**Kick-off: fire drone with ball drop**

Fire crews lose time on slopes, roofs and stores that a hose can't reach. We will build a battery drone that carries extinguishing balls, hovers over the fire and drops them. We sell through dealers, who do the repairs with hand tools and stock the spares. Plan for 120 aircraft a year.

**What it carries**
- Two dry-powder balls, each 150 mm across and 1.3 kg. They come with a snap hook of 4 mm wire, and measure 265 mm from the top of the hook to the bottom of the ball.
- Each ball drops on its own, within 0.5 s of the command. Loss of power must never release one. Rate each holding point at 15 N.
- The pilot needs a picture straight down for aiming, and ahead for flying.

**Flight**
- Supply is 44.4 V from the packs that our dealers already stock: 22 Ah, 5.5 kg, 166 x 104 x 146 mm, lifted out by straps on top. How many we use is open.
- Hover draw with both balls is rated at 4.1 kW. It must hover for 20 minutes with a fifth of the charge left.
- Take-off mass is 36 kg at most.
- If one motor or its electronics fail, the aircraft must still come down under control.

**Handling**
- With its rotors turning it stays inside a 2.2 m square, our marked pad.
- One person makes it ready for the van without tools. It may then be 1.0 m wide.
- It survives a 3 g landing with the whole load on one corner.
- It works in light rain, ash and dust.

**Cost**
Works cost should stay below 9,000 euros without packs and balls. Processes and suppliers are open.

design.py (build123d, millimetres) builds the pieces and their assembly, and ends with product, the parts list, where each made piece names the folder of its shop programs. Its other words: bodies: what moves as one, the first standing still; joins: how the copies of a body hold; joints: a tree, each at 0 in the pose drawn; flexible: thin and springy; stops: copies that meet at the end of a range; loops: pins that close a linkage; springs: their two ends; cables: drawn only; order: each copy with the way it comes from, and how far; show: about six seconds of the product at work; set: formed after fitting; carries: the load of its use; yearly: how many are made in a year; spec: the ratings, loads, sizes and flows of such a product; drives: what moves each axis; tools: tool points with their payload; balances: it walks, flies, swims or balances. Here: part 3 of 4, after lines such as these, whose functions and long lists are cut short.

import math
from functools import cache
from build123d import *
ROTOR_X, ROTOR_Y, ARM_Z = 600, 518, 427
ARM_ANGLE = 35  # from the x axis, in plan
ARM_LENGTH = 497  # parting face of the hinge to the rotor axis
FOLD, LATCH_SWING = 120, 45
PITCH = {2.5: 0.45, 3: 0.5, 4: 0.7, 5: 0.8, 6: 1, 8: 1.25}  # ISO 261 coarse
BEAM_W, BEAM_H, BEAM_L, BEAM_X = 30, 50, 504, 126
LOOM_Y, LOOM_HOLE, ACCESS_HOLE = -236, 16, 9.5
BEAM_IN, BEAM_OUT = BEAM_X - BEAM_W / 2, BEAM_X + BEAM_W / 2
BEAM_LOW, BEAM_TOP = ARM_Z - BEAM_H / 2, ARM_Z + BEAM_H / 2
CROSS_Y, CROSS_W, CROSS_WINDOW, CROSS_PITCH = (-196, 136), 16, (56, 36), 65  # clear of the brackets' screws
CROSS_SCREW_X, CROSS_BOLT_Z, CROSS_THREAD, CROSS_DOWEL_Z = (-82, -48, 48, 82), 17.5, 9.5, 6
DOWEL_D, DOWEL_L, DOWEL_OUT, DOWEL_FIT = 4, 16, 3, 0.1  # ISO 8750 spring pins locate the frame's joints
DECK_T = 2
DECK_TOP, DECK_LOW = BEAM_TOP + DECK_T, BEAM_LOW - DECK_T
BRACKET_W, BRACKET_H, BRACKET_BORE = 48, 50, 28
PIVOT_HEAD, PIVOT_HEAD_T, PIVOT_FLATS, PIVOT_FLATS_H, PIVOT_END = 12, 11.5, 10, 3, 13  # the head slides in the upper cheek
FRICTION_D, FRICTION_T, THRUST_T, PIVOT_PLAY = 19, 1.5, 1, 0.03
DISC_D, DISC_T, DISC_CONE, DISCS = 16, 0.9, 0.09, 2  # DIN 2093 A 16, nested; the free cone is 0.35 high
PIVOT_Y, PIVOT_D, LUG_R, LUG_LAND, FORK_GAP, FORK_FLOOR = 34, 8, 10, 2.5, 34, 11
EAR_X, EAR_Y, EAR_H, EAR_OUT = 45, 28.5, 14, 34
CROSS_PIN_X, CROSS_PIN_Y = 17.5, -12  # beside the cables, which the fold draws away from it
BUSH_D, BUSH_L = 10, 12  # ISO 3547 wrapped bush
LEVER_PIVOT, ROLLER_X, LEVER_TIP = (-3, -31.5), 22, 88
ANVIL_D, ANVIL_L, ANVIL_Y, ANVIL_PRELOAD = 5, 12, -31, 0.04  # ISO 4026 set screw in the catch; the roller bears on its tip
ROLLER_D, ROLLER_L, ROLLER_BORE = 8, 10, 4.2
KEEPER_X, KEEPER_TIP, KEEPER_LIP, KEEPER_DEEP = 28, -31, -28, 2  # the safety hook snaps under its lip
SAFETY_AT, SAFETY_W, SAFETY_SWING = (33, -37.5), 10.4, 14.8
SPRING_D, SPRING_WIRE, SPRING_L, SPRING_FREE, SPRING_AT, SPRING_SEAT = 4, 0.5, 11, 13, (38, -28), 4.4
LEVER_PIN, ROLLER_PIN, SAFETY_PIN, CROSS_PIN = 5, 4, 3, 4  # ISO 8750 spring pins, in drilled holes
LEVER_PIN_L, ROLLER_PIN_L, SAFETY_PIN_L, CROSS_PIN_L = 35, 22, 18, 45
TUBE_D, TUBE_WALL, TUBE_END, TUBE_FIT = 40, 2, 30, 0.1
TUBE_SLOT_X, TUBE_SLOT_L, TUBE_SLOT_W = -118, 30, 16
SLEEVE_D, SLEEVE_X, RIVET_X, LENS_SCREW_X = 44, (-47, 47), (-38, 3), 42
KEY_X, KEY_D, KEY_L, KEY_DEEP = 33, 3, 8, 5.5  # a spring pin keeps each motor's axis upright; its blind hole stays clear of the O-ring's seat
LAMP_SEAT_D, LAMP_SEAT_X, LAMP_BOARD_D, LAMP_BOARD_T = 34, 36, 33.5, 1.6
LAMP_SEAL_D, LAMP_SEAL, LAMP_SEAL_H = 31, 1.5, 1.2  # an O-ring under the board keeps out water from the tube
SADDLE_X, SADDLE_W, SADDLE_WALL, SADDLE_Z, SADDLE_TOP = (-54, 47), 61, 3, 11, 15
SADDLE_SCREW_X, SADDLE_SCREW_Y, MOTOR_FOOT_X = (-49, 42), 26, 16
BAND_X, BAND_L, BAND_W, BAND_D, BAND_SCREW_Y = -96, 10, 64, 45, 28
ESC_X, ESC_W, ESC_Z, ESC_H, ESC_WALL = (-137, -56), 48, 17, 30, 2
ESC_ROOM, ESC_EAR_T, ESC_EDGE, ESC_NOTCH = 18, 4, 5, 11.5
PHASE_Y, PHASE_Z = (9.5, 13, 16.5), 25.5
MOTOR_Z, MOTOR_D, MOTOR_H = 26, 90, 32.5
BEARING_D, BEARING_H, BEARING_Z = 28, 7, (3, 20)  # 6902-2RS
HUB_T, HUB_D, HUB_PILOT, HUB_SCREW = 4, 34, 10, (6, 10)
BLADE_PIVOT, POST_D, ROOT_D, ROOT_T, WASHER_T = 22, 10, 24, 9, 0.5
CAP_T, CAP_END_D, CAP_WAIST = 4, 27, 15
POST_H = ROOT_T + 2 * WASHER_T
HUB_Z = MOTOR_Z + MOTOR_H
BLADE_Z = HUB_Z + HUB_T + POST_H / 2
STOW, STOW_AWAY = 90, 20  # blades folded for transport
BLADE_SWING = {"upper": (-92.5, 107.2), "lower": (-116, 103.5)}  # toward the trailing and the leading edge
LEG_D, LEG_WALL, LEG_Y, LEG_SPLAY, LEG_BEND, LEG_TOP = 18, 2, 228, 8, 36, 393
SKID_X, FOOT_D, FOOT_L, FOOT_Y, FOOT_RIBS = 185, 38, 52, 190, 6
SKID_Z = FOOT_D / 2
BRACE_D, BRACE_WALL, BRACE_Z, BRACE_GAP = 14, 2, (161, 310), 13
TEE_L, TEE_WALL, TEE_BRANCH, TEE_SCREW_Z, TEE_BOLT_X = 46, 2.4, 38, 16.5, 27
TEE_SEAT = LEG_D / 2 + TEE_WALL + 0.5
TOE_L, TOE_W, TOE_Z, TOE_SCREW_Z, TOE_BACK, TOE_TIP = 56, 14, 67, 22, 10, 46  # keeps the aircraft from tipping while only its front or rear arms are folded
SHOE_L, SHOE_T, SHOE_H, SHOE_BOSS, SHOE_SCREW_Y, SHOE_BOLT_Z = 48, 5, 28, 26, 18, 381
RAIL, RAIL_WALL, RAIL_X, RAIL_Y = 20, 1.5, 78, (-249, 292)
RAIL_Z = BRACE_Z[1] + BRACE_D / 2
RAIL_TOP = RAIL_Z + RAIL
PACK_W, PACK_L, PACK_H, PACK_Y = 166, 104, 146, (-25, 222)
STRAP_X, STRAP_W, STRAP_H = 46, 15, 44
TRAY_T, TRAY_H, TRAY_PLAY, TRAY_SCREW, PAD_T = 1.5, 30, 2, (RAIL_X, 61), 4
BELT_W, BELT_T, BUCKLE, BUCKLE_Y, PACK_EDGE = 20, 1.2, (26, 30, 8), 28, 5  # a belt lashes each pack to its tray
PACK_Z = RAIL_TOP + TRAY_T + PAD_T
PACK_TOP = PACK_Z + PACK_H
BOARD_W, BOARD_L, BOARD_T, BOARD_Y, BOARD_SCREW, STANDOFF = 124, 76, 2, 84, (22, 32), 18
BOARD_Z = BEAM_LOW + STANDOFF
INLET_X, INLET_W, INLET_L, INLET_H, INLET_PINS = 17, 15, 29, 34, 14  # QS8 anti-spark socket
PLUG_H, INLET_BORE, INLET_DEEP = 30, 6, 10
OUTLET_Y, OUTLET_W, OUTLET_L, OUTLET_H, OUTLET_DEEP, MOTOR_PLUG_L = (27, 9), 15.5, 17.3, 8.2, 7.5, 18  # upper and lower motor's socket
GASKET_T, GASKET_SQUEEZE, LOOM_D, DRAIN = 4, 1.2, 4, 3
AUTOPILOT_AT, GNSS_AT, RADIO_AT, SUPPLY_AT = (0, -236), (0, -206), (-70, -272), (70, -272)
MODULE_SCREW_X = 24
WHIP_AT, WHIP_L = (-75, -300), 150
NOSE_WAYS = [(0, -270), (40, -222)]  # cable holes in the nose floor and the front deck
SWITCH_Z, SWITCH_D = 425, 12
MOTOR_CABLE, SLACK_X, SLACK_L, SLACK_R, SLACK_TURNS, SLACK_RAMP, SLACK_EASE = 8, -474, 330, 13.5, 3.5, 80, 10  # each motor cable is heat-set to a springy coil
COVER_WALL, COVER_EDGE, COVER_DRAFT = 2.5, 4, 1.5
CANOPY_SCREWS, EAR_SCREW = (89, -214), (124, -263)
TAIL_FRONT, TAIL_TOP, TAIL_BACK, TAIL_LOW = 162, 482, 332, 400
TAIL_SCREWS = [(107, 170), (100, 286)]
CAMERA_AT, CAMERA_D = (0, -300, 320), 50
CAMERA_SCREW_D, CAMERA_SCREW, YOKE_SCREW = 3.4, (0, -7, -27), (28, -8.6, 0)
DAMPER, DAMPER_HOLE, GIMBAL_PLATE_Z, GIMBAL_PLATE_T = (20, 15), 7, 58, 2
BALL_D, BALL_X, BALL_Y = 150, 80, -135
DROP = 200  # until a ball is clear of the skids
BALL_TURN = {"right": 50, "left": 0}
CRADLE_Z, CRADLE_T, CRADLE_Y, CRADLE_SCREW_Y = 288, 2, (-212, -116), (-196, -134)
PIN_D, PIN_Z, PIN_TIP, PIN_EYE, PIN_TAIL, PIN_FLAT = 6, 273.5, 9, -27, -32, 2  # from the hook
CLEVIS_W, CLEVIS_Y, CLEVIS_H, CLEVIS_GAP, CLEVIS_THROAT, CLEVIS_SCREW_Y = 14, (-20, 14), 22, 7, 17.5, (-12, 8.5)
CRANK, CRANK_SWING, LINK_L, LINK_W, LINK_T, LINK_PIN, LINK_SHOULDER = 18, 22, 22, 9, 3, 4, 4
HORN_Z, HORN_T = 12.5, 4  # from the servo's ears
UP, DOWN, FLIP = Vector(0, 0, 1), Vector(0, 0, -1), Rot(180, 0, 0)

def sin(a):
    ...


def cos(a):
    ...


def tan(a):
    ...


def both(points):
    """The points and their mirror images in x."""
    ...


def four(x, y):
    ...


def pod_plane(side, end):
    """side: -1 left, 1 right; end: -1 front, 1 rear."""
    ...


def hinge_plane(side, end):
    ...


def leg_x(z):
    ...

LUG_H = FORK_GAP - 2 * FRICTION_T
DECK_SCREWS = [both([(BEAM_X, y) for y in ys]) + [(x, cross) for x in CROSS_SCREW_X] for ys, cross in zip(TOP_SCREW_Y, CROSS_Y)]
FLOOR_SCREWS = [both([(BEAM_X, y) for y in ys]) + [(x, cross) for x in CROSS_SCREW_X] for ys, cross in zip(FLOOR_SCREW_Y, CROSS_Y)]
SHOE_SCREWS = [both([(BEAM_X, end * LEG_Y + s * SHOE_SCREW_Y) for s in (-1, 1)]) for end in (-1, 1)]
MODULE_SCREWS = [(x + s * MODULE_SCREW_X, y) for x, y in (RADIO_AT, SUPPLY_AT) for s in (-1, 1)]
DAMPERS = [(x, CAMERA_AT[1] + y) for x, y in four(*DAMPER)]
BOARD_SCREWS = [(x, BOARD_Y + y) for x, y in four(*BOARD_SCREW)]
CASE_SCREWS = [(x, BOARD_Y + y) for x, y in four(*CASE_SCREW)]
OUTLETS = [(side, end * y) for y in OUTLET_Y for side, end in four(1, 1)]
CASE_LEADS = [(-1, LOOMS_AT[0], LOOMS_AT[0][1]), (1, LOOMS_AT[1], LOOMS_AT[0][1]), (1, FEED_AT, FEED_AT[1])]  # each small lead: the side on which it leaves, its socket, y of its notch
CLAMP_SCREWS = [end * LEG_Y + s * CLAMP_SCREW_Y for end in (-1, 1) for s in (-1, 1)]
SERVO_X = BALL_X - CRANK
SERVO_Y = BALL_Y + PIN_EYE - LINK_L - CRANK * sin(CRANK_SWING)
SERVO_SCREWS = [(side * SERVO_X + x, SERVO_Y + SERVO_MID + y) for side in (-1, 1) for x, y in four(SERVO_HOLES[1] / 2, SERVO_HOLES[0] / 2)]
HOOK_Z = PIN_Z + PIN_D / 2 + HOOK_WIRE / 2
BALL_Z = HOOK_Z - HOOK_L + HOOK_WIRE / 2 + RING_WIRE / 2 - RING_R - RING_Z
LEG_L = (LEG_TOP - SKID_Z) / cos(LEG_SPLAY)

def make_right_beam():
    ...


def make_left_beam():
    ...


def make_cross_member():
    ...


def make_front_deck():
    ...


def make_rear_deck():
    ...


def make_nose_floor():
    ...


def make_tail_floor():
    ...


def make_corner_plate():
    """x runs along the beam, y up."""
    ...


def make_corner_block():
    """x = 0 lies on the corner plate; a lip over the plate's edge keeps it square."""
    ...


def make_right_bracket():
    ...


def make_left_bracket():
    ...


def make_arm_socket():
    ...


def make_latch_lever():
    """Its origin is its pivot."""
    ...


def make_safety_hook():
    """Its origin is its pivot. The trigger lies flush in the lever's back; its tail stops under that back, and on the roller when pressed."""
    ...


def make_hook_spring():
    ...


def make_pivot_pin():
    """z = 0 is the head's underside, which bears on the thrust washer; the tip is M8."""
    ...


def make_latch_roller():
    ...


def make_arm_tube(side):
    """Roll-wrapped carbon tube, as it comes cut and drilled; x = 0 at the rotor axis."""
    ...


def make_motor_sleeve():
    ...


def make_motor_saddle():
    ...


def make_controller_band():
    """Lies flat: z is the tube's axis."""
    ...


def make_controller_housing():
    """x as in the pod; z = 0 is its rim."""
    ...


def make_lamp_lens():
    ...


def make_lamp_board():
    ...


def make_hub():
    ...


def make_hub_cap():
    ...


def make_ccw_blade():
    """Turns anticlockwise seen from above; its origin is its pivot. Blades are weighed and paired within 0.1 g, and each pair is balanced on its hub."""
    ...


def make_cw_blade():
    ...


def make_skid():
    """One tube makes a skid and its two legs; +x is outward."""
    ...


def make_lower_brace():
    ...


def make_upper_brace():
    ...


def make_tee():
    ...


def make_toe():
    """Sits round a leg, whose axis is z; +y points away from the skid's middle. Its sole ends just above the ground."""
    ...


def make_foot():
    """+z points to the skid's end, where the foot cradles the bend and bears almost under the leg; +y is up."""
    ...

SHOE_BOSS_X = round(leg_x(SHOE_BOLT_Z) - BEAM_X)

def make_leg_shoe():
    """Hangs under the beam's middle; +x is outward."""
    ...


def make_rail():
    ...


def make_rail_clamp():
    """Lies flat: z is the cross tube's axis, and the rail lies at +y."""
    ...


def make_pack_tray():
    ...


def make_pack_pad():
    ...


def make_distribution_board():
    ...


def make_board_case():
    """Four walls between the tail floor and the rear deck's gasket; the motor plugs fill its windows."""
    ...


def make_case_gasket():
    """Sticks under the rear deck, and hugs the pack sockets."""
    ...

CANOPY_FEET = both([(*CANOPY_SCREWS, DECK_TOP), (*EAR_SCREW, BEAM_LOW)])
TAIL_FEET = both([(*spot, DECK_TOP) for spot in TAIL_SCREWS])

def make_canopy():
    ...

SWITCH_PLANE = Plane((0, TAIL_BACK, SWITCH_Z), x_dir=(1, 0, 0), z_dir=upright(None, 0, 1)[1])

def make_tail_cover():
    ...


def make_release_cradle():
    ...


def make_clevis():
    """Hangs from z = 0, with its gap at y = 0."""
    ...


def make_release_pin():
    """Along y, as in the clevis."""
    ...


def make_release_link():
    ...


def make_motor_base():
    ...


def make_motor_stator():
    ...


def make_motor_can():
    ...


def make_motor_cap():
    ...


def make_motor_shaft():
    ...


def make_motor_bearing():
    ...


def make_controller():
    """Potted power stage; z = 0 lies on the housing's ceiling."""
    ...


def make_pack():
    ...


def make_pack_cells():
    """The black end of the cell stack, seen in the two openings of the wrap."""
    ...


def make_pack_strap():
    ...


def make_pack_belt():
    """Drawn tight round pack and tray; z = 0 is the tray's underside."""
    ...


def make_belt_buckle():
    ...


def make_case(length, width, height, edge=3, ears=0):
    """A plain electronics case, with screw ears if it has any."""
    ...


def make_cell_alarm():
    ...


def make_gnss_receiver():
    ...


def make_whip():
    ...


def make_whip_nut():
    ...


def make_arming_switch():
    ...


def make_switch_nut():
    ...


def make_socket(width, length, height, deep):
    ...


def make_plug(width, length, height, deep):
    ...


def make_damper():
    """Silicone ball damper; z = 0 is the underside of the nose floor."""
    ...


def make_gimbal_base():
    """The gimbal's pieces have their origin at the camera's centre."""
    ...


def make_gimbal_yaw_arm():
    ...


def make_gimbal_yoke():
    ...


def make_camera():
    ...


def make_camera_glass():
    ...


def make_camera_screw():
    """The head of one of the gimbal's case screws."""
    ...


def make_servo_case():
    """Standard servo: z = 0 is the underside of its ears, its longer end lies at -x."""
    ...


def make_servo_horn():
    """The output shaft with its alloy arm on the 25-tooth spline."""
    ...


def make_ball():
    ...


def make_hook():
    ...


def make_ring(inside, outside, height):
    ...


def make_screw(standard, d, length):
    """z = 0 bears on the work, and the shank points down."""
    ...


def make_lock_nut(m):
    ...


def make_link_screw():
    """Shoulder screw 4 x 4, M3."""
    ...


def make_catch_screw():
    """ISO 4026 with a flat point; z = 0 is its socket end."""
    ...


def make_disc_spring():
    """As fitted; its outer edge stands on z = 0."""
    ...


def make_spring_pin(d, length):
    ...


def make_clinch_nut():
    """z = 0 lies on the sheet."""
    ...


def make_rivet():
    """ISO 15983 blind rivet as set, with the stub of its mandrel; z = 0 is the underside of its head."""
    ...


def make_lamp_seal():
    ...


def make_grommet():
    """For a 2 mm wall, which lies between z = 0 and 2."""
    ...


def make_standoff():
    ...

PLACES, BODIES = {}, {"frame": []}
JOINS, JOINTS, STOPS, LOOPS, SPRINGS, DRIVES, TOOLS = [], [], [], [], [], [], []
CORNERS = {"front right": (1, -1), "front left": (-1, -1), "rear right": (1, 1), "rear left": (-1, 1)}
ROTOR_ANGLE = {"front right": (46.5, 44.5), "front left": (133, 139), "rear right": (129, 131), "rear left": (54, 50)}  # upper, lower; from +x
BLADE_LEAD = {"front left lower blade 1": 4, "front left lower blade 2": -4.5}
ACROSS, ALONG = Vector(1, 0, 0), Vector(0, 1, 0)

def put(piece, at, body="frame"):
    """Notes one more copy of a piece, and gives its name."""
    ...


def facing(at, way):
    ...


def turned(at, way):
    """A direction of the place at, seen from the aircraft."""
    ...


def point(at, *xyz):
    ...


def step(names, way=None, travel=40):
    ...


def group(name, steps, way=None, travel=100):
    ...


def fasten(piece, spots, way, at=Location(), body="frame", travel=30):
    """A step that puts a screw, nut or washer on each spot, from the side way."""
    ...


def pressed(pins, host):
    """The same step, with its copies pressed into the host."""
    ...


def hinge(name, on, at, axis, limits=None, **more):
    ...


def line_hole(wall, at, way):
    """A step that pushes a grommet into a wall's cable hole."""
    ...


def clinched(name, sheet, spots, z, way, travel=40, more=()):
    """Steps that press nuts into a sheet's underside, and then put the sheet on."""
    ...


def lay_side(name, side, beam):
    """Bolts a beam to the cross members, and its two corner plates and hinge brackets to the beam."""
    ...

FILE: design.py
def lay_frame():
    beams = [put(f"{name} beam", Pos(side * BEAM_X, 0, ARM_Z)) for name, side in (("Right", 1), ("Left", -1))]
    steps = [step(beams[0])]
    for y in CROSS_Y:
        member = put("Cross member", Pos(0, y, ARM_Z))
        dowels = [pressed(fasten("Frame pin", [(side * (BEAM_IN + DOWEL_OUT - DOWEL_L), y, ARM_Z + s * CROSS_DOWEL_Z) for s in (-1, 1)], ACROSS * side), member) for side in (-1, 1)]
        steps += group(member.lower(), [step(member), *dowels], -ACROSS, 40)
    steps += [*lay_side("right", 1, beams[0]), step(beams[1], -ACROSS), *lay_side("left", -1, beams[1])]
    NAMED["nose floor"] = put("Nose floor", Pos(0, 0, DECK_LOW))
    steps += clinched("nose floor", NAMED["nose floor"], MODULE_SCREWS + both([EAR_SCREW]), DECK_LOW, DOWN) + [step(put("Tail floor", Pos(0, 0, DECK_LOW)), DOWN)]
    return steps + [fasten("Button screw M4x8", [(x, y, DECK_LOW) for x, y in sum(FLOOR_SCREWS, [])], DOWN), line_hole(NAMED["nose floor"], (*NOSE_WAYS[0], DECK_LOW), UP)]


def lay_electrics():
    board, top = put("Distribution board", Pos(0, BOARD_Y, BOARD_Z)), BOARD_Z + BOARD_T
    inlets = [put("Pack socket", Pos(x, y, top)) for x, y in both([(INLET_X, BOARD_Y)])]
    mouths = [Plane((side * (BOARD_W / 2 - OUTLET_L), BOARD_Y + y, top + OUTLET_H / 2), x_dir=UP, z_dir=(side, 0, 0)).location for side, y in OUTLETS]
    outlets = [put("Motor socket", at) for at in mouths]
    JOINS.extend([name, board, "solder"] for name in inlets + outlets)
    steps = [step([put("Standoff", Pos(x, y, BEAM_LOW)) for x, y in BOARD_SCREWS], UP, 80), fasten("Button screw M3x6", [(x, y, DECK_LOW) for x, y in BOARD_SCREWS], DOWN)]
    steps += [step(put("Board case", Pos(0, BOARD_Y, BEAM_LOW)), UP, 80), fasten("Tapping screw 2.9x9.5", [(x, y, DECK_LOW) for x, y in CASE_SCREWS], DOWN)]
    steps += group("board", [step(board), step(inlets + outlets, UP)], UP)
    steps += [fasten("Button screw M3x6", [(x, y, top) for x, y in BOARD_SCREWS], UP, travel=60)]
    autopilot, whip = put("Flight controller", Pos(*AUTOPILOT_AT, BEAM_LOW)), put("Whip aerial", Pos(*WHIP_AT, DECK_LOW))
    JOINS.append([autopilot, NAMED["nose floor"], "glue"])  # self-adhesive damping tape
    steps += [step([autopilot, put("Radio", Pos(*RADIO_AT, BEAM_LOW)), put("Power module", Pos(*SUPPLY_AT, BEAM_LOW))], UP, 80)]
    steps += [fasten("Button screw M3x6", [(x, y, BEAM_LOW + 2) for x, y in MODULE_SCREWS], UP, travel=60), step(whip, DOWN), fasten("Aerial nut", [(*WHIP_AT, BEAM_LOW)], UP)]
    deck, gnss = put("Front deck", Pos(0, 0, BEAM_TOP)), put("Satellite receiver", Pos(*GNSS_AT, DECK_TOP))
    JOINS.append([gnss, deck, "glue"])  # self-adhesive foam tape
    NAMED["inlets"], NAMED["outlets"] = inlets, list(zip(mouths, outlets))
    steps += clinched("front deck", deck, both([CANOPY_SCREWS]), BEAM_TOP, UP, 60)
    steps += [fasten("Button screw M4x8", [(x, y, DECK_TOP) for x, y in DECK_SCREWS[0]], UP)]
    return steps + [line_hole(deck, (*NOSE_WAYS[1], BEAM_TOP), UP), step(gnss, UP)]


def lay_plugs():
    """Once the arms hang, each controller's cable is drawn through hinge and beam on a cord, plug first, and plugged in; then the rear deck shuts the board's case."""
    steps = []
    for at, socket in NAMED["outlets"]:
        plug = put("Motor plug", at * Pos(0, 0, OUTLET_L))
        JOINS.append([plug, socket, "press"])  # its sprung contacts grip, not its shell
        steps += [{"put": [plug], "path": [turned(at, UP) * 13, UP * 60]}]
    deck, gasket = put("Rear deck", Pos(0, 0, BEAM_TOP)), put("Case gasket", Pos(0, BOARD_Y, BEAM_TOP - GASKET_T))
    JOINS.append([gasket, deck, "glue"])  # self-adhesive
    steps += clinched("rear deck", deck, both(TAIL_SCREWS), BEAM_TOP, UP, 60, [step(gasket, DOWN)])
    return steps + [fasten("Button screw M4x8", [(x, y, DECK_TOP) for x, y in DECK_SCREWS[1]], UP)]


def lay_skid(side):
    """A skid with its feet, toes, tees and shoes."""
    at = Pos(side * SKID_X, 0, SKID_Z) * Rot(0, 0, 90 - 90 * side) * Rot(0, -LEG_SPLAY, 0)
    skid, up = put("Skid", at), turned(at, UP)
    steps = [step(skid)]
    for end in (-1, 1):
        foot = put("Foot", at * Plane((0, end * FOOT_Y, 0), x_dir=ACROSS * -end, z_dir=ALONG * end).location)
        JOINS.append([foot, skid, "press"])
        steps += [{"put": [foot], "along": skid}]
    legs = [at * Pos(0, y, TOE_Z) for y in (-LEG_Y, LEG_Y)]
    steps += [step([put("Toe", leg * Rot(0, 0, turn)) for leg, turn in zip(legs, (180, 0))], up, LEG_L)]
    for piece, way in (("Button screw M3x30", 1), ("Lock nut M3", -1)):
        steps += [fasten(piece, [(way * TEE_SEAT, 0, s * TOE_SCREW_Z) for s in (-1, 1)], ACROSS * way, leg, travel=35) for leg in legs]
    for z in BRACE_Z:
        tees = [at * Pos(0, y, (z - SKID_Z) / cos(LEG_SPLAY)) for y in (-LEG_Y, LEG_Y)]
        steps += [step([put("Tee", tee) for tee in tees], up, LEG_L)]
        for piece, way in (("Button screw M3x30", 1), ("Lock nut M3", -1)):
            steps += [fasten(piece, [(way * TEE_SEAT, 0, s * TEE_SCREW_Z) for s in (-1, 1)], ACROSS * way, tee, travel=35 if way > 0 else 8) for tee in tees]
    for end in (-1, 1):
        shoe, z = Pos(side * BEAM_X, end * LEG_Y, DECK_LOW) * Rot(0, 0, 90 - 90 * side), SHOE_BOLT_Z - DECK_LOW
        steps += [step(put("Leg shoe", shoe), up), fasten("Cap screw M4x35", [(SHOE_BOSS_X + SHOE_BOSS / 2, 0, z)], ACROSS, shoe, travel=50),
                  fasten("Lock nut M4", [(SHOE_BOSS_X - SHOE_BOSS / 2, 0, z)], -ACROSS, shoe)]
    return steps


def lay_servo(name, side):
    """A clevis and the servo that opens it."""
    arm, servo = f"{name} release", Plane((side * SERVO_X, SERVO_Y, CRADLE_Z), x_dir=-ALONG, z_dir=DOWN).location
    NAMED[arm] = Plane(servo.position, x_dir=(side * cos(CRANK_SWING), sin(CRANK_SWING), 0), z_dir=DOWN).location
    case, horn, clevis = put("Servo case", servo), put("Servo arm", NAMED[arm], arm), put("Clevis", Pos(side * BALL_X, BALL_Y, CRADLE_Z))
    hinge(arm, "frame", servo.position, DOWN * side, (0, 2 * CRANK_SWING))
    DRIVES.append({"joint": arm, "by": [case, horn], "rated": 0.65, "peak": 2, "speed": 375})
    TOOLS.append({"on": clevis, "at": (side * BALL_X, BALL_Y, PIN_Z), "payload_kg": 1.5})
    ears = [(x, y) for x, y in SERVO_SCREWS if x * side > 0]
    return [step(clevis, DOWN), fasten("Button screw M4x8", [(side * BALL_X, BALL_Y + y, CRADLE_Z + CRADLE_T) for y in CLEVIS_SCREW_Y], UP),
            step([case, horn], DOWN, 60), fasten("Cap screw M3x10", [(x, y, CRADLE_Z - 2.5) for x, y in ears], DOWN), fasten("Lock nut M3", [(x, y, CRADLE_Z + CRADLE_T) for x, y in ears], UP)]


def lay_ball(name, side):
    """A ball, the pin that it hangs on, and the link from the servo's arm to the pin."""
    x, ball, arm, link, slide = side * BALL_X, f"{name} ball", f"{name} release", f"{name} release link", f"{name} release pin"
    wrist = point(NAMED[arm], CRANK, 0, HORN_Z + HORN_T)
    eye = Vector(x, wrist.Y + math.sqrt(LINK_L**2 - (x - wrist.X) ** 2), wrist.Z)
    hook, pin = put("Ball hook", Pos(x, BALL_Y, HOOK_Z), ball), put("Release pin", Pos(x, eye.Y - PIN_EYE, PIN_Z), slide)
    hinge(link, arm, wrist, UP)
    JOINTS.append({"name": slide, "type": "slide", "on": "frame", "moves": slide, "at": eye, "axis": -ALONG, "range": [0, 2 * CRANK * sin(CRANK_SWING)]})
    JOINTS.append({"name": ball, "type": "slide", "on": "frame", "moves": ball, "at": (x, BALL_Y, HOOK_Z), "axis": DOWN, "range": [0, DROP],
                   "after": {arm: 2 * CRANK_SWING}, "comes_out": True, "holds_by": [hook, pin]})  # it swings on its hook and falls freely; nothing guides it
    LOOPS.append({"between": [link, slide], "at": eye, "axis": UP})
    return [step([put("Fire ball", Pos(x, BALL_Y, BALL_Z) * Rot(0, 0, BALL_TURN[name]), ball), hook], DOWN, 300), step(pin, ALONG, 60),
            step(put("Release link", Plane((wrist + eye) / 2 + DOWN * LINK_SHOULDER / 2, x_dir=eye - wrist, z_dir=UP).location, link), DOWN, 15),
            fasten("Link screw", [eye + DOWN * LINK_SHOULDER], DOWN, body=slide, travel=15), fasten("Link screw", [wrist + DOWN * LINK_SHOULDER], DOWN, body=arm, travel=15)]


def lay_gear():
    steps = group("right skid", lay_skid(1))
    steps += [step([put(piece, Pos(0, y, z)) for piece, z in zip(("Lower brace", "Upper brace"), BRACE_Z) for y in (-LEG_Y, LEG_Y)], -ACROSS, 60)]
    steps += group("left skid", lay_skid(-1), -ACROSS)
    for end in (-1, 1):
        bolts, r = [Vector(x, end * LEG_Y, z) for z in BRACE_Z for x, in both([(leg_x(z) - TEE_BOLT_X,)])], BRACE_D / 2 + TEE_WALL
        steps += [fasten("Button screw M3x25", [p + ALONG * end * r for p in bolts], ALONG * end, travel=40), fasten("Lock nut M3", [p - ALONG * end * r for p in bolts], -ALONG * end)]
    steps += [step([put("Rail", Pos(x, 0, RAIL_Z + RAIL / 2)) for x in (-RAIL_X, RAIL_X)], UP, 100)]
    clamps = [put("Rail clamp", Plane((x, y, BRACE_Z[1] + TUBE_FIT / 2), x_dir=ALONG, z_dir=ACROSS).location) for x, y in four(RAIL_X, LEG_Y)]
    steps += [step(clamps, DOWN, 25), fasten("Cap screw M4x12", both([(RAIL_X, y, RAIL_Z + RAIL_WALL) for y in CLAMP_SCREWS]), UP, travel=60)]
    for y in PACK_Y:
        tray, pad = put("Pack tray", Pos(0, y, RAIL_TOP)), put("Pack pad", Pos(0, y, RAIL_TOP + TRAY_T))
        NAMED[y] = tray, pad
        JOINS.append([pad, tray, "glue"])
        steps += [step(tray, UP, 80), fasten("Button screw M4x30", [(a, y + b, RAIL_TOP + TRAY_T) for a, b in four(*TRAY_SCREW)], UP, travel=60),
                  fasten("Lock nut M4", [(a, y + b, RAIL_Z) for a, b in four(*TRAY_SCREW)], DOWN), step(pad, UP, 80)]
    release = [step(put("Release cradle", Pos(0, 0, CRADLE_Z))), *lay_servo("right", 1), *lay_servo("left", -1)]
    steps += group("release", release, DOWN, 60)
    for s in (-1, 1):
        steps += [fasten("Button screw M4x30", [(s * (RAIL_X + RAIL / 2 + CRADLE_T), y, RAIL_Z + RAIL / 2) for y in CRADLE_SCREW_Y], ACROSS * s, travel=35),
                  fasten("Lock nut M4", [(s * (RAIL_X - RAIL / 2), y, RAIL_Z + RAIL / 2) for y in CRADLE_SCREW_Y], -ACROSS * s)]
    return group("landing gear", steps, DOWN) + [fasten("Cap screw M4x12", [(x, y, DECK_LOW - SHOE_T) for x, y in sum(SHOE_SCREWS, [])], DOWN)]

def lay_motor(corner, level, half):
    """A motor on its saddle; half is the pod's place, turned over for the lower one."""
    arm, rotor, at = f"{corner} arm", f"{corner} {level} rotor", half * Pos(0, 0, MOTOR_Z)
    spun = rotor_place(corner, level) * Pos(0, 0, MOTOR_Z)
    fixed = [put("Motor base", at, arm), put("Motor stator", at, arm), *[put("Motor bearing", at * Pos(0, 0, z), arm) for z in BEARING_Z]]
    moving = [put(piece, spun, rotor) for piece in ("Motor can", "Motor cap", "Motor shaft")]
    hinge(rotor, arm, at.position, UP * sense(corner, level))
    DRIVES.append({"joint": rotor, "by": [fixed[1], moving[0]], "rated": 2.5, "peak": 5, "speed": 22800})  # 100 rpm/V: 0.095 N m/A, 3800 rpm
    saddle = put("Motor saddle", half, arm)
    key = fasten("Saddle pin", [(KEY_X, 0, SLEEVE_D / 2 + SADDLE_WALL - KEY_L)], UP, half, arm)
    JOINS.append([key["put"][0], saddle, "press"])
    steps = [step(saddle), key, step(fixed + moving, turned(half, UP)), fasten("Cap screw M4x12", [(x, y, SADDLE_Z) for x, y in four(MOTOR_FOOT_X, SADDLE_SCREW_Y)], DOWN, half, arm)]
    return group(f"{corner} {level} motor", steps, turned(half, UP), 60)


def sense(corner, level):
    """1 for a rotor that turns anticlockwise seen from above."""
    side, end = CORNERS[corner]
    return side * end * (1 if level == "upper" else -1)


def rotor_place(corner, level):
    at = Pos(pod_plane(*CORNERS[corner]).origin) * Rot(0, 0, ROTOR_ANGLE[corner][level == "lower"])
    return at if level == "upper" else at * FLIP


def lay_propeller(corner, level):
    rotor, at, way = f"{corner} {level} rotor", rotor_place(corner, level), UP if level == "upper" else DOWN
    seats = both([(BLADE_PIVOT, 0, HUB_Z + HUB_T)])
    steps = [step(put("Hub", at * Pos(0, 0, HUB_Z), rotor), way), fasten("Cap screw M3x8", [(x, y, HUB_Z + HUB_T) for x, y in four(*HUB_SCREW)], UP, at, rotor),
             fasten("Blade washer", seats, UP, at, rotor)]
    blades = []
    for k, (x, y, z) in enumerate(seats):
        name, pivot = f"{corner} {level} blade {k + 1}", point(at, x, 0, BLADE_Z)
        place = Plane(pivot, x_dir=turned(at, ACROSS * x).normalized(), z_dir=UP).location * Rot(0, 0, BLADE_LEAD.get(name, 0) * sense(corner, level))
        blades.append((name, put("CCW blade" if sense(corner, level) > 0 else "CW blade", place, name), pivot))
    springs = fasten("Wave washer", [(x, y, z + POST_H - WASHER_T) for x, y, z in seats], UP, at, rotor)
    for (name, blade, pivot), spring in zip(blades, springs["put"]):
        hinge(name, rotor, pivot, UP * sense(corner, level), [end - BLADE_LEAD.get(name, 0) for end in BLADE_SWING[level]], holds_by=[spring, blade])
    top = HUB_Z + HUB_T + POST_H
    return steps + [step([blade for name, blade, pivot in blades], way), springs, step(put("Hub cap", at * Pos(0, 0, top), rotor), way),
                    fasten("Countersunk screw M4x12", both([(BLADE_PIVOT, 0, top + CAP_T - 0.5)]), UP, at, rotor)]


def stowed(corner):
    """Joint values that lay both propellers along their arm; the one that faces the other arm of that side is turned outward, so that they pass."""
    values, end = {}, CORNERS[corner][1]
    for level, faces in (("upper", end < 0), ("lower", end > 0)):
        out, hub = pod_plane(*CORNERS[corner]).x_dir, turned(rotor_place(corner, level), ACROSS)
        square = round(-sense(corner, level) * math.degrees(math.asin(out.dot(hub))) * math.copysign(1, hub.cross(out).Z), 1)
        values[f"{corner} {level} rotor"] = square + end * STOW_AWAY * faces
        for k, s in enumerate((-1, 1)):
            name = f"{corner} {level} blade {k + 1}"
            values[name] = STOW * math.copysign(1, (hub * s).cross(-out).Z) * sense(corner, level) - BLADE_LEAD.get(name, 0)
    return values


def lay_arm(corner):
    side, end = CORNERS[corner]
    arm, pod, at = f"{corner} arm", pod_plane(side, end).location, hinge_plane(side, end).location
    out, top = turned(pod, ACROSS), UP * math.copysign(1, turned(at, UP).Z)  # top: the hinge's upper side
    socket, tube = put("Arm socket", at, arm), put("Right arm tube" if side > 0 else "Left arm tube", pod if end < 0 else pod * FLIP, arm)
    band, sleeve = put("Controller band", pod * Plane((BAND_X, 0, 0), x_dir=ALONG, z_dir=ACROSS).location, arm), put("Motor sleeve", pod, arm)
    bushes = [pressed(fasten("Pivot bush", [(0, PIVOT_Y, s * (LUG_H / 2 - 0.5 - BUSH_L))], UP * s, at, arm), socket) for s in (-1, 1)]
    pin = pressed(fasten("Cross pin", [Vector(CROSS_PIN_X, CROSS_PIN_Y) - top * CROSS_PIN_L / 2], top, at, arm, 60), socket)
    lamp = [put(piece, pod * Plane((x, 0, 0), x_dir=UP, z_dir=ACROSS).location, arm)
            for piece, x in (("Lamp seal", LAMP_SEAT_X - LAMP_SEAL_H / 2), ("Lamp board", LAMP_SEAT_X), ("Lamp lens", SLEEVE_X[1]))]
    JOINS.extend([[tube, socket, "clamp"], [band, tube, "glue"], [sleeve, tube, "glue"]])
    anvil = fasten("Catch screw", [(ROLLER_X - ROLLER_D / 2 + ANVIL_PRELOAD - ANVIL_L, ANVIL_Y, 0)], -ACROSS, at, arm)
    steps = [step(socket), *bushes, anvil, step(tube, out, 70), pin, fasten("Cap screw M4x20", [Vector(EAR_X, EAR_Y) + top * EAR_H / 2], top, at, arm),
             fasten("Lock nut M4", [Vector(EAR_X, EAR_Y) - top * EAR_H / 2], -top, at, arm), step(band, out, 150), step(sleeve, out, 100), *[step(name, out) for name in lamp]]
    for s in (-1, 1):
        rivets = fasten("Rivet", [(x, s * SLEEVE_D / 2, 0) for x in RIVET_X], ALONG * s, pod, arm)
        JOINS.extend([rivet, tube, "stake"] for rivet in rivets["put"])
        steps += [rivets, fasten("Button screw M3x8", [(LENS_SCREW_X, s * SLEEVE_D / 2, 0)], ALONG * s, pod, arm)]
    halves = {"upper": pod, "lower": pod * FLIP}
    for level, half in halves.items():
        steps += lay_motor(corner, level, half)
    clamp = [(x, s * SADDLE_SCREW_Y, SADDLE_TOP) for x in SADDLE_SCREW_X for s in (-1, 1)]
    steps += [fasten("Cap screw M3x35", clamp, UP, pod, arm, 60), fasten("Lock nut M3", clamp, UP, pod * FLIP, arm, 60)]
    for level, half in halves.items():
        housing, module = put("Controller housing", half * Pos(0, 0, ESC_Z), arm), put("Speed controller", half * Pos(0, 0, ESC_Z + ESC_ROOM), arm)
        JOINS.append([module, housing, "glue"])
        steps += group(f"{corner} {level} controller", [step(housing), step(module, turned(half, DOWN))], turned(half, UP))
        steps += [fasten("Cap screw M3x10", [(BAND_X, s * BAND_SCREW_Y, ESC_Z + ESC_EAR_T) for s in (-1, 1)], UP, half, arm)]
    return group(arm, steps, out) + lay_pivot(corner, at, top, socket) + lay_latch(corner, at, top, socket)


def lay_pivot(corner, at, top, socket):
    """Two disc springs draw the lug onto a friction disc with 2000 N. Its 5 N m keep the arm wherever it is put:
    the arm's weight turns it with 2.7 N m at most, and with 1.4 N m when folded. The arms are folded one side at a time."""
    arm, bracket, pivot = f"{corner} arm", BRACKETS[CORNERS[corner]], Vector(0, PIVOT_Y, 0)
    disc, washer = [put(piece, at * facing(pivot + way * LUG_H / 2, way)) for piece, way in (("Friction disc", -top), ("Thrust washer", top))]
    steps = [pressed(fasten("Cheek bush", [pivot - top * FORK_GAP / 2], -top, at), bracket), step([disc, washer], turned(at, ALONG), 25)]
    steps += [fasten("Pivot pin", [pivot + top * (LUG_H / 2 + THRUST_T)], top, at, travel=80)]
    steps += [fasten("Disc spring", [pivot - top * (BRACKET_H / 2 + k * DISC_T)], -top, at) for k in range(DISCS)]
    hinge(arm, "frame", point(at, pivot), turned(at, UP), (0, FOLD), holds_by=[disc, socket],
          after={f"{corner} safety": SAFETY_SWING, f"{corner} latch": LATCH_SWING, **stowed(corner)})
    STOPS.extend({"joint": arm, "at": angle, "between": [socket, bracket]} for angle in (0, FOLD))
    return steps + [fasten("Lock nut M8", [pivot - top * (BRACKET_H / 2 + DISCS * DISC_T + DISC_CONE)], -top, at)]


def lay_latch(corner, at, top, socket):
    """The lever's steel roller runs onto the catch screw and locks the open arm at dead centre. The screw is set so that the shut lever pulls
    with 600 N, against 350 N from full thrust, and takes up wear. The sprung hook snaps in only when the lever is home, and holds it there."""
    latch, safety, bracket, axis = f"{corner} latch", f"{corner} safety", BRACKETS[CORNERS[corner]], turned(at, UP)
    root, axle, inside = at * Pos(*LEVER_PIVOT), Vector(ROLLER_X, LEVER_PIVOT[1]), turned(at, ALONG)
    lever, roller = put("Latch lever", root, latch), put("Latch roller", at * Pos(axle + DOWN * ROLLER_L / 2), latch)
    hook, spring = put("Safety hook", at * Pos(*SAFETY_AT), safety), put("Hook spring", at * facing(SPRING_AT, ACROSS), latch)
    pin = lambda piece, spot, length: pressed(fasten(piece, [Vector(spot) - top * length / 2], top, at, latch, 50), lever)
    parts = [step(lever), step(spring, turned(at, -ACROSS), 15), step(hook, inside), pin("Hook pin", SAFETY_AT, SAFETY_PIN_L), step(roller, inside), pin("Roller pin", axle, ROLLER_PIN_L)]
    steps = [{"group": latch, "steps": parts}, {"put": ["@" + latch], "path": [turned(at, ACROSS) * (KEEPER_DEEP - 0.1), -inside * 30]}]
    hinge(latch, "frame", root.position, -axis, (0, LATCH_SWING), after={safety: SAFETY_SWING}, holds_by=[hook, socket])
    hinge(safety, latch, point(at, *SAFETY_AT), -axis, (0, SAFETY_SWING))
    SPRINGS.append({"copy": spring, "from": [safety, point(at, *SPRING_AT)], "to": [latch, point(at, Vector(SPRING_AT) + ACROSS * SPRING_L)]})
    STOPS.extend([{"joint": latch, "at": 0, "between": [lever, socket]}, {"joint": latch, "at": LATCH_SWING, "between": [lever, bracket]},
                  {"joint": safety, "at": 0, "between": [hook, lever]}, {"joint": safety, "at": SAFETY_SWING, "between": [hook, roller]}])
    return steps + [pin("Lever pin", LEVER_PIVOT, LEVER_PIN_L)]


def lay_camera():
    at = Pos(*CAMERA_AT)
    dampers = [put("Damper", Pos(x, y, DECK_LOW)) for x, y in DAMPERS]
    base, arm, yoke, camera = [put(piece, at, body) for piece, body in (("Gimbal base", "frame"), ("Gimbal yaw arm", "camera yaw"), ("Gimbal yoke", "camera roll"), ("Camera", "camera pitch"))]
    glass = put("Camera glass", at * facing((0, 1 - CAMERA_D / 2, 0), -ALONG), "camera pitch")
    screws = [put("Camera screw", at * facing(spot, -ALONG), body) for body, spots in (("camera pitch", [CAMERA_SCREW]), ("camera roll", both([YOKE_SCREW]))) for spot in spots]
    JOINS.extend([damper, other, "snap"] for damper in dampers for other in (NAMED["nose floor"], base))
    for name, on, axis, limits, by, torque in (("camera yaw", "frame", UP, (-150, 150), [base, arm], 0.05), ("camera roll", "camera yaw", ALONG, (-45, 45), [arm, yoke], 0.04),
                                               ("camera pitch", "camera roll", -ACROSS, (-110, 60), [yoke, camera], 0.03)):
        hinge(name, on, CAMERA_AT, axis, limits)
        DRIVES.append({"joint": name, "by": by, "rated": torque, "peak": 2 * torque, "speed": 200})
    return [step(dampers, DOWN), step([base, arm, yoke, camera, glass, *screws], DOWN, 30)]


def lay_covers():
    at = SWITCH_PLANE.location
    tail = [step(put("Tail cover", Location())), step(put("Arming switch", at), SWITCH_PLANE.z_dir), fasten("Switch nut", [(0, 0, -COVER_WALL)], DOWN, at, travel=25)]
    screws = [(x, y, z + COVER_WALL) for x, y, z in CANOPY_FEET + TAIL_FEET]
    return [step(put("Canopy", Location()), UP, 150), *group("tail", tail, UP), fasten("Button screw M3x8", screws, UP, travel=100)]


def lay_load():
    steps = []
    for y, (x, _), socket in zip(PACK_Y, both([(INLET_X, 0)])[::-1], NAMED["inlets"][::-1]):
        pack, plug = put("Pack", Pos(0, y, PACK_Z)), put("Pack plug", Pos(x, BOARD_Y, BOARD_Z + BOARD_T + INLET_H))
        tops = [put(piece, Pos(s * (STRAP_X - 2), y, PACK_TOP - drop)) for piece, drop in (("Pack cells", 12), ("Pack strap", 4)) for s in (-1, 1)]
        belt, buckle = put("Pack belt", Pos(0, y, RAIL_TOP)), put("Belt buckle", Pos(0, y + BUCKLE_Y, PACK_TOP + BELT_T))
        tray, pad = NAMED[y]
        JOINS.extend([[pack, pad, "rests"], [belt, pack, "tie"], [belt, tray, "tie"]])  # the belt bears 2000 N, 37 times the pack's weight; unbuckled, the pack lifts out freely
        JOINS.append([plug, socket, "press"])  # its sprung contacts grip, not its shell
        for cells, strap in zip(tops[:2], tops[2:]):
            JOINS.extend([[cells, pack, "glue"], [strap, cells, "glue"]])  # the pack comes with cells and straps taped in under its wrap
        NAMED["belt", y] = belt
        steps += [step([pack, *tops], UP, 170), {"put": [belt], "in_place": "wound"}, step(buckle, UP), step(plug, UP)]
    alarm = put("Cell alarm", Plane((0, PACK_Y[0] - PACK_L / 2 - BELT_T, PACK_TOP - 13), x_dir=ACROSS, z_dir=-ALONG).location)
    JOINS.append([alarm, NAMED["belt", PACK_Y[0]], "glue"])  # hook-and-loop tape, from which it peels off
    return steps + [step(alarm, UP)] + lay_ball("right", 1) + lay_ball("left", -1)


# The screws of lenses and covers stay dry and come with a nylon patch instead, which does not attack PC or ASA.
# Tightening: saddle bolts and bolts through tubes 0.5 N m, collar and rail clamp screws 1 N m, pivot nuts 75 deg past touch.
BRACKETS, NAMED = {}, {}
ORDER = lay_frame() + lay_electrics() + lay_gear()
for corner in CORNERS:
    ORDER += lay_arm(corner)
ORDER += lay_plugs() + lay_camera() + lay_covers()
for corner in CORNERS:
    ORDER += lay_propeller(corner, "upper") + lay_propeller(corner, "lower")
ORDER += lay_load()

# ---------------------------------------------------------------- Wiring
# Rails:
#   44.4 V, 90 A in hover, 296 A at full thrust, 360 A at most for 10 s: two packs in parallel, 8 AWG leads, QS8 anti-spark plugs (2 x 200 A), distribution board.
#   12 V 3 A, 6.8 V 6 A, 5 V 3 A: power module, fed from the board through a 5 A fuse.
# Users:
#   8 motors: each its own 80 A controller with three phase leads, its own 40 A fuse, XT60I plug (45 A) and PUR cable (2 x 12 AWG and a screened signal core),
#     so that one fault stops one rotor. A controller draws 11 A in hover and 37 A at full thrust, and limits itself to 45 A from the packs;
#     that gives the peak of 5 N m (53 A in the phases) up to 3350 rpm. They have no brake and no encoder.
#   4 lamps, 12 V 50 mA: from the lower controller's lamp output.
#   Flight controller, 5 V: from the power module. Two looms with sealed, latching plugs and a ground each carry the upper and the lower motors' signals,
#     one through each beam; the first also carries the pack voltage. The arming switch has its own lead.
#   Satellite receiver (5 V), radio and gimbal (12 V), 2 release servos (6.8 V, 2.6 A at stall): one lead each from the flight controller's carrier.
#   Stop: by the arming switch or the radio's kill command the flight controller takes the signal from all controllers; pulling the two plugs isolates the aircraft.
RED, DARK = "#d83828 rubber", "black rubber"


def cable(d, finish, corners, bodies=("frame",), radius=None):
    """A cable from corner to corner with round bends; corners from the last body's number on belong to that body."""
    corners, radius = [Vector(p) for p in corners], radius or 3.4 * d
    body = lambda k: bodies[1] if len(bodies) > 1 and k >= bodies[2] else bodies[0]
    ways = [(b - a).normalized() for a, b in zip(corners, corners[1:])]
    through = [[body(0), corners[0], ways[0]]]
    for k, (corner, before, after) in enumerate(zip(corners[1:], ways, ways[1:]), 1):
        back = radius * tan(before.get_angle(after) / 2)
        for spot, way in ((corner - before * back, before), (corner + after * back, after)):
            if (spot - through[-1][1]).dot(way) > 1:
                through.append([body(k), spot, way])
    return {"d": d, "finish": finish, "through": through + [[body(len(corners)), corners[-1], ways[-1]]]}


def coil(run, core):
    """Where a motor cable lies across its tube, so far along the coil; the two cables wind round each other, and open out from the radius core."""
    edge = min(run, SLACK_L - run)
    radius = core + (SLACK_R - core) * sin(90 * min(edge / SLACK_RAMP, 1)) ** 2
    wound = (edge - SLACK_EASE / 2 if edge > SLACK_EASE else edge**2 / SLACK_EASE / 2) / (SLACK_L - SLACK_EASE)
    angle = 360 * SLACK_TURNS * (wound if run < SLACK_L / 2 else 1 - wound)
    return radius * sin(angle), radius * cos(angle)


def wire_arm(corner):
    """Each motor cable's coil pays out 80 mm, of which the fold takes 71, and draws it back. Its plug passes every bore and slot up to the controller."""
    side, end = CORNERS[corner]
    arm, pod, cables = f"{corner} arm", pod_plane(side, end), []
    inward = Vector(side * sin(ARM_ANGLE), -end * cos(ARM_ANGLE), 0)
    along = lambda x, y, z: pod.origin + pod.x_dir * x + inward * y + UP * z
    module, lane, pair, bend = ESC_Z + ESC_ROOM - 7, BEAM_X - 1, MOTOR_CABLE / 2 + 0.1, 3 * MOTOR_CABLE
    for finish, outlet, level in zip((RED, DARK), OUTLET_Y, (1, -1)):
        y, z, plug_z = BOARD_Y + end * outlet, -level * pair, BOARD_Z + BOARD_T + OUTLET_H / 2
        frame = [(side * (BOARD_W / 2 + MOTOR_PLUG_L), y, plug_z), (side * lane, y, ARM_Z + z), along((lane - ROTOR_X) / cos(ARM_ANGLE), 0, z), along(-ARM_LENGTH - 12, 0, z)]
        lead = cable(MOTOR_CABLE, finish, [*frame, along(-ARM_LENGTH + 12, 0, z)], ("frame", arm, len(frame)), bend)
        for run in [SLACK_L * k / 16 for k in range(17)]:
            behind, here, ahead = [along(SLACK_X + s, *[-level * v for v in coil(s, pair)]) for s in (run - 0.1, run, run + 0.1)]
            lead["through"].append([arm, here, (ahead - behind).normalized()])
        rise = math.degrees(math.acos(1 - (module - pair) / bend))
        for angle in (0, rise / 2, rise):  # up through the tube's slot
            lead["through"].append([arm, along(TUBE_SLOT_X + bend * (sin(angle) - 1) + 2, 0, level * (pair + bend * (1 - cos(angle)))), pod.x_dir * cos(angle) + UP * level * sin(angle)])
        cables.append(lead)
    cables.append(cable(2.5, DARK, [along(TUBE_SLOT_X + 10, 0, -module), along(TUBE_SLOT_X + 10, 0, 0), along(LAMP_SEAT_X, 0, 0)], (arm,)))
    for half in (pod.location, pod.location * FLIP):
        cables += [cable(3, DARK, [point(half, -60, y, PHASE_Z), point(half, 3 - MOTOR_D / 2, y, PHASE_Z)], (arm,)) for y in PHASE_Y]
    return cables


def arch(d, finish, *spots):
    """A free loop through (point, direction) pairs."""
    return {"d": d, "finish": finish, "through": [["frame", p, way] for p, way in spots]}


def wire_packs():
    (front, rear), top, plug = PACK_Y, PACK_TOP - 4, BOARD_Z + BOARD_T + INLET_H + PLUG_H
    return [arch(7, RED, ((-62, rear, top), (1, 0, 1)), ((-22, rear - 25, top + 30), (1, -1, 0)), ((INLET_X, BOARD_Y + 42, top + 32), (0, -1, 0)), ((INLET_X, BOARD_Y + 7, plug), DOWN)),
            arch(7, DARK, ((62, rear + 10, top), (-1, 0, 1.2)), ((24, rear - 10, top + 40), (-0.6, -1, 0.1)), ((INLET_X, BOARD_Y + 34, top + 43), (0, -1, 0)), ((INLET_X, BOARD_Y - 7, plug), DOWN)),
            arch(7, RED, ((64, rear - 8, top), (-1, 0, 0.8)), ((15, rear - 22, top + 17), (-1, -0.2, 0)), ((-28, rear - 12, top), (-1, 0.4, -0.9))),  # links the pack's two halves
            arch(7, DARK, ((62, front, top), (-1, 0, 0.8)), ((18, front + 18, top + 22), (-1, 0.8, 0.1)), ((-INLET_X, BOARD_Y - 34, top + 28), (0, 1, 0)), ((-INLET_X, BOARD_Y - 7, plug), DOWN)),
            arch(7, RED, ((-62, front + 8, top), (1, 0, 1)), ((-28, front + 28, top + 30), (0.6, 1, 0.3)), ((-INLET_X, BOARD_Y - 30, top + 39), (0, 1, 0)), ((-INLET_X, BOARD_Y + 7, plug), DOWN)),
            arch(7, RED, ((-64, front - 10, top), (1, 0, 1)), ((-15, front - 4, top + 16), (1, 0, 0)), ((28, front - 10, top), (1, -0.2, -0.9))),
            arch(2.5, DARK, ((22, front - 20, top), (-1, -0.3, 1.5)), ((4, front - 42, top + 18), (-0.3, -1, 0)), ((0, front - PACK_L / 2 - 6, PACK_TOP - 1), (0, -0.3, -1)))]


def wire_nose():
    (ax, ay), low, hole, lane = AUTOPILOT_AT, BEAM_LOW + 10, NOSE_WAYS[0][1], BEAM_X - 4
    seated, high = BOARD_Z + BOARD_T + 7, BEAM_TOP - GASKET_T - LOOM_D / 2

    def through_beam(s, k):
        """Over the motor cables and out by the grommet; k = 1 for the outer of two leads."""
        x, y = s * (lane + 5 * k), LOOM_Y + 2.5 - 5 * k
        return [(x, LOOM_Y + 34, ARM_Z + 14), (x, y, ARM_Z), (s * 100, y, ARM_Z)]

    def to_nose(s, socket, notch, k):
        x, start, y = socket[0], BOARD_Y + socket[1], BOARD_Y + notch
        return [(x, start, seated), (x, start, high), *[(x, y, high)] * (y != start), (s * 74, y, high), (s * 96, y, ARM_Z + 9.5), (s * (lane + 5 * k), y - 8, ARM_Z + 9.5), (s * (lane + 5 * k), y - 30, ARM_Z + 14), *through_beam(s, k)]

    upper, lower, feed = [to_nose(*lead, k) for lead, k in zip(CASE_LEADS, (0, 0, 1))]
    cables = [cable(LOOM_D, DARK, [*feed, (SUPPLY_AT[0], LOOM_Y - 3, low), (SUPPLY_AT[0], SUPPLY_AT[1] + 15, low)]),
              *[cable(LOOM_D, DARK, [*loom, (s * 60, ay + 4, low), (s * 38, ay + 4, low)]) for loom, s in ((upper, -1), (lower, 1))],
              cable(3, DARK, [(SUPPLY_AT[0] - 19, SUPPLY_AT[1] - 5, low), (25, SUPPLY_AT[1] - 5, low), (25, ay - 22, low)]),
              cable(3, DARK, [(RADIO_AT[0] + 19, RADIO_AT[1] - 5, low), (-25, RADIO_AT[1] - 5, low), (-25, ay - 22, low)]),
              cable(1.8, DARK, [(WHIP_AT[0], RADIO_AT[1] - 15, low + 4), (*WHIP_AT, low + 4), (*WHIP_AT, DECK_LOW + DECK_T + 7)]),
              cable(2.5, DARK, [(34, NOSE_WAYS[1][1] - 4, BEAM_LOW + 22), (*NOSE_WAYS[1], BEAM_LOW + 40), (*NOSE_WAYS[1], DECK_TOP + 10), (22, GNSS_AT[1] - 10, DECK_TOP + 10)]),
              cable(2.5, DARK, [(0, ay - 22, low + 4), (0, hole - 3, low + 4), (0, hole - 3, DECK_LOW - 8), (0, CAMERA_AT[1] + 16, CAMERA_AT[2] + GIMBAL_PLATE_Z + GIMBAL_PLATE_T)]),
              cable(2.5, DARK, [(0, TAIL_BACK - 18, SWITCH_Z), (0, TAIL_BACK - 36, SWITCH_Z), (-100, TAIL_BACK - 44, SWITCH_Z), (-lane - 5, BEAM_L / 2 + 12, ARM_Z + 14),
                                *through_beam(-1, 1), (-60, ay - 4, low), (-38, ay - 4, low)])]
    for s in (-1, 1):
        cables.append(cable(2, DARK, [(s * 3.5, ay - 22, low), (s * 3.5, hole + 1, low), (s * 3.5, hole + 1, DECK_LOW - 12), (s * (SERVO_X - 6), SERVO_Y - 10, DECK_LOW - 40), (s * (SERVO_X - 6), SERVO_Y - 4, CRADLE_Z + 26.7)]))
    return cables


CABLES = [*(wire for corner in CORNERS for wire in wire_arm(corner)), *wire_packs(), *wire_nose()]


def copies(piece, shape):
    return [at * shape for at in PLACES[piece]]


if __name__ == "__main__":
    assembly = Compound(children=[
        *copies("Right beam", make_right_beam()),  # Right beam
        *copies("Left beam", make_left_beam()),  # Left beam
        *copies("Cross member", make_cross_member()),  # Cross member
        *copies("Front deck", make_front_deck()),  # Front deck
        *copies("Rear deck", make_rear_deck()),  # Rear deck
        *copies("Nose floor", make_nose_floor()),  # Nose floor
        *copies("Tail floor", make_tail_floor()),  # Tail floor
        *copies("Corner plate", make_corner_plate()),  # Corner plate
        *copies("Corner block", make_corner_block()),  # Corner block
        *copies("Right bracket", make_right_bracket()),  # Right bracket
        *copies("Left bracket", make_left_bracket()),  # Left bracket
        *copies("Arm socket", make_arm_socket()),  # Arm socket
        *copies("Latch lever", make_latch_lever()),  # Latch lever
        *copies("Pivot pin", make_pivot_pin()),  # Pivot pin
        *copies("Latch roller", make_latch_roller()),  # Latch roller
        *copies("Safety hook", make_safety_hook()),  # Safety hook
        *copies("Hook spring", make_hook_spring()),  # Hook spring
        *copies("Motor sleeve", make_motor_sleeve()),  # Motor sleeve
        *copies("Motor saddle", make_motor_saddle()),  # Motor saddle
        *copies("Controller band", make_controller_band()),  # Controller band
        *copies("Controller housing", make_controller_housing()),  # Controller housing
        *copies("Lamp lens", make_lamp_lens()),  # Lamp lens
        *copies("Lamp board", make_lamp_board()),  # Lamp board
        *copies("Hub", make_hub()),  # Hub
        *copies("Hub cap", make_hub_cap()),  # Hub cap
        *copies("CCW blade", make_ccw_blade()),  # CCW blade
        *copies("CW blade", make_cw_blade()),  # CW blade
        *copies("Skid", make_skid()),  # Skid
        *copies("Lower brace", make_lower_brace()),  # Lower brace
        *copies("Upper brace", make_upper_brace()),  # Upper brace
        *copies("Tee", make_tee()),  # Tee
        *copies("Toe", make_toe()),  # Toe
        *copies("Foot", make_foot()),  # Foot
        *copies("Leg shoe", make_leg_shoe()),  # Leg shoe
        *copies("Rail", make_rail()),  # Rail
        *copies("Rail clamp", make_rail_clamp()),  # Rail clamp
        *copies("Pack tray", make_pack_tray()),  # Pack tray
        *copies("Pack pad", make_pack_pad()),  # Pack pad
        *copies("Distribution board", make_distribution_board()),  # Distribution board
        *copies("Board case", make_board_case()),  # Board case
        *copies("Case gasket", make_case_gasket()),  # Case gasket
        *copies("Canopy", make_canopy()),  # Canopy
        *copies("Tail cover", make_tail_cover()),  # Tail cover
        *copies("Release cradle", make_release_cradle()),  # Release cradle
        *copies("Clevis", make_clevis()),  # Clevis
        *copies("Release pin", make_release_pin()),  # Release pin
        *copies("Release link", make_release_link()),  # Release link
        *copies("Right arm tube", make_arm_tube(1)),  # Right arm tube
        *copies("Left arm tube", make_arm_tube(-1)),  # Left arm tube
        *copies("Motor base", make_motor_base()),  # Motor base
        *copies("Motor stator", make_motor_stator()),  # Motor stator
        *copies("Motor bearing", make_motor_bearing()),  # Motor bearing
        *copies("Motor can", make_motor_can()),  # Motor can
        *copies("Motor cap", make_motor_cap()),  # Motor cap
        *copies("Motor shaft", make_motor_shaft()),  # Motor shaft
        *copies("Speed controller", make_controller()),  # Speed controller
        *copies("Pack", make_pack()),  # Pack
        *copies("Pack cells", make_pack_cells()),  # Pack cells
        *copies("Pack strap", make_pack_strap()),  # Pack strap
        *copies("Cell alarm", make_cell_alarm()),  # Cell alarm
        *copies("Pack socket", make_socket(INLET_W, INLET_L, INLET_H, INLET_DEEP)),  # Pack socket
        *copies("Pack plug", make_plug(INLET_W, INLET_L, PLUG_H, INLET_DEEP)),  # Pack plug
        *copies("Motor socket", make_socket(OUTLET_H, OUTLET_W, OUTLET_L, OUTLET_DEEP)),  # Motor socket
        *copies("Motor plug", make_plug(OUTLET_H, OUTLET_W, MOTOR_PLUG_L, OUTLET_DEEP)),  # Motor plug
        *copies("Flight controller", make_case(76, 44, 22)),  # Flight controller
        *copies("Satellite receiver", make_gnss_receiver()),  # Satellite receiver
        *copies("Radio", make_case(38, 30, 16, ears=MODULE_SCREW_X)),  # Radio
        *copies("Power module", make_case(38, 30, 18, ears=MODULE_SCREW_X)),  # Power module
        *copies("Whip aerial", make_whip()),  # Whip aerial
        *copies("Aerial nut", make_whip_nut()),  # Aerial nut
        *copies("Arming switch", make_arming_switch()),  # Arming switch
        *copies("Switch nut", make_switch_nut()),  # Switch nut
        *copies("Damper", make_damper()),  # Damper
        *copies("Gimbal base", make_gimbal_base()),  # Gimbal base
        *copies("Gimbal yaw arm", make_gimbal_yaw_arm()),  # Gimbal yaw arm
        *copies("Gimbal yoke", make_gimbal_yoke()),  # Gimbal yoke
        *copies("Camera", make_camera()),  # Camera
        *copies("Camera glass", make_camera_glass()),  # Camera glass
        *copies("Camera screw", make_camera_screw()),  # Camera screw
        *copies("Servo case", make_servo_case()),  # Servo case
        *copies("Servo arm", make_servo_horn()),  # Servo arm
        *copies("Fire ball", make_ball()),  # Fire ball
        *copies("Ball hook", make_hook()),  # Ball hook
        *copies("Link screw", make_link_screw()),  # Link screw
        *copies("Pivot bush", make_ring(PIVOT_D + 0.04, BUSH_D, BUSH_L)),  # Pivot bush
        *copies("Cheek bush", make_ring(PIVOT_D + 0.04, PIVOT_HEAD, (BRACKET_H - FORK_GAP) / 2)),  # Cheek bush
        *copies("Friction disc", make_ring(PIVOT_D + 0.2, FRICTION_D, FRICTION_T)),  # Friction disc
        *copies("Thrust washer", make_ring(PIVOT_D + 0.2, FRICTION_D, THRUST_T)),  # Thrust washer
        *copies("Blade washer", make_ring(POST_D + 0.2, 22, WASHER_T)),  # Blade washer
        *copies("Lamp seal", make_lamp_seal()),  # Lamp seal
        *copies("Grommet", make_grommet()),  # Grommet
        *copies("Standoff", make_standoff()),  # Standoff
        *copies("Wave washer", make_ring(10.5, 22, WASHER_T)),  # Wave washer
        *copies("Disc spring", make_disc_spring()),  # Disc spring
        *copies("Catch screw", make_catch_screw()),  # Catch screw
        *copies("Cross pin", make_spring_pin(CROSS_PIN, CROSS_PIN_L)),  # Cross pin
        *copies("Lever pin", make_spring_pin(LEVER_PIN, LEVER_PIN_L)),  # Lever pin
        *copies("Roller pin", make_spring_pin(ROLLER_PIN, ROLLER_PIN_L)),  # Roller pin
        *copies("Saddle pin", make_spring_pin(KEY_D, KEY_L)),  # Saddle pin
        *copies("Hook pin", make_spring_pin(SAFETY_PIN, SAFETY_PIN_L)),  # Hook pin
        *copies("Frame pin", make_spring_pin(DOWEL_D, DOWEL_L)),  # Frame pin
        *copies("Pack belt", make_pack_belt()),  # Pack belt
        *copies("Belt buckle", make_belt_buckle()),  # Belt buckle
        *copies("Rivet", make_rivet()),  # Rivet
        *copies("Clinch nut", make_clinch_nut()),  # Clinch nut
        *copies("Lock nut M3", make_lock_nut(3)),  # Lock nut M3
        *copies("Lock nut M4", make_lock_nut(4)),  # Lock nut M4
        *copies("Lock nut M8", make_lock_nut(8)),  # Lock nut M8
        *copies("Cap screw M3x8", make_screw("ISO4762", 3, 8)),  # Cap screw M3x8
        *copies("Cap screw M3x10", make_screw("ISO4762", 3, 10)),  # Cap screw M3x10
        *copies("Cap screw M3x35", make_screw("ISO4762", 3, 35)),  # Cap screw M3x35
        *copies("Cap screw M4x12", make_screw("ISO4762", 4, 12)),  # Cap screw M4x12
        *copies("Cap screw M4x20", make_screw("ISO4762", 4, 20)),  # Cap screw M4x20
        *copies("Cap screw M4x35", make_screw("ISO4762", 4, 35)),  # Cap screw M4x35

        *copies("Cap screw M5x10", make_screw("ISO4762", 5, 10)),  # Cap screw M5x10
        *copies("Cap screw M5x20", make_screw("ISO4762", 5, 20)),  # Cap screw M5x20
        *copies("Button screw M3x6", make_screw("ISO7380", 3, 6)),  # Button screw M3x6
        *copies("Button screw M3x8", make_screw("ISO7380", 3, 8)),  # Button screw M3x8
        *copies("Button screw M3x25", make_screw("ISO7380", 3, 25)),  # Button screw M3x25
        *copies("Button screw M3x30", make_screw("ISO7380", 3, 30)),  # Button screw M3x30
        *copies("Button screw M4x8", make_screw("ISO7380", 4, 8)),  # Button screw M4x8
        *copies("Button screw M4x30", make_screw("ISO7380", 4, 30)),  # Button screw M4x30
        *copies("Countersunk screw M4x12", make_screw("ISO10642", 4, 12)),  # Countersunk screw M4x12
        *copies("Tapping screw 2.9x9.5", make_screw("TAPPING", 2.9, 9.5)),  # Tapping screw 2.9x9.5
    ])


def made(name, material, finish, **more):
    return {name: {"folder": name.lower().replace(" ", "_"), "material": material, "finish": finish, **more}}


def unit(name, bought, material, finish, grams, threads=None):
    return {name: {"bought": bought, "material": material, "finish": finish, "grams": grams, **({"threads": threads} if threads else {})}}


def thread(m, start, end, male=False, pitch=None):
    return {"male": male, "d": m, "pitch": pitch or PITCH[m], "from": start, "to": end}


AL, AL_SHEET, AL_HARD, AL_PROFILE = "aluminium 6061-T6", "aluminium 5052-H32", "aluminium 7075-T6", "aluminium 6063-T6"
BLACK, STEEL, PLASTIC, GRAPHITE = "#1c1c1e anodised aluminium", "stainless steel", "black plastic", "#34353a anodised aluminium"
MOTOR = "brushless outrunner motor 8120, 100 KV, 48 V, 55 A, 36 slots, 42 poles, two 6902-2RS bearings"
GIMBAL = "three-axis gimbal camera 12 V 5 W, direct-drive motors with magnetic encoders"
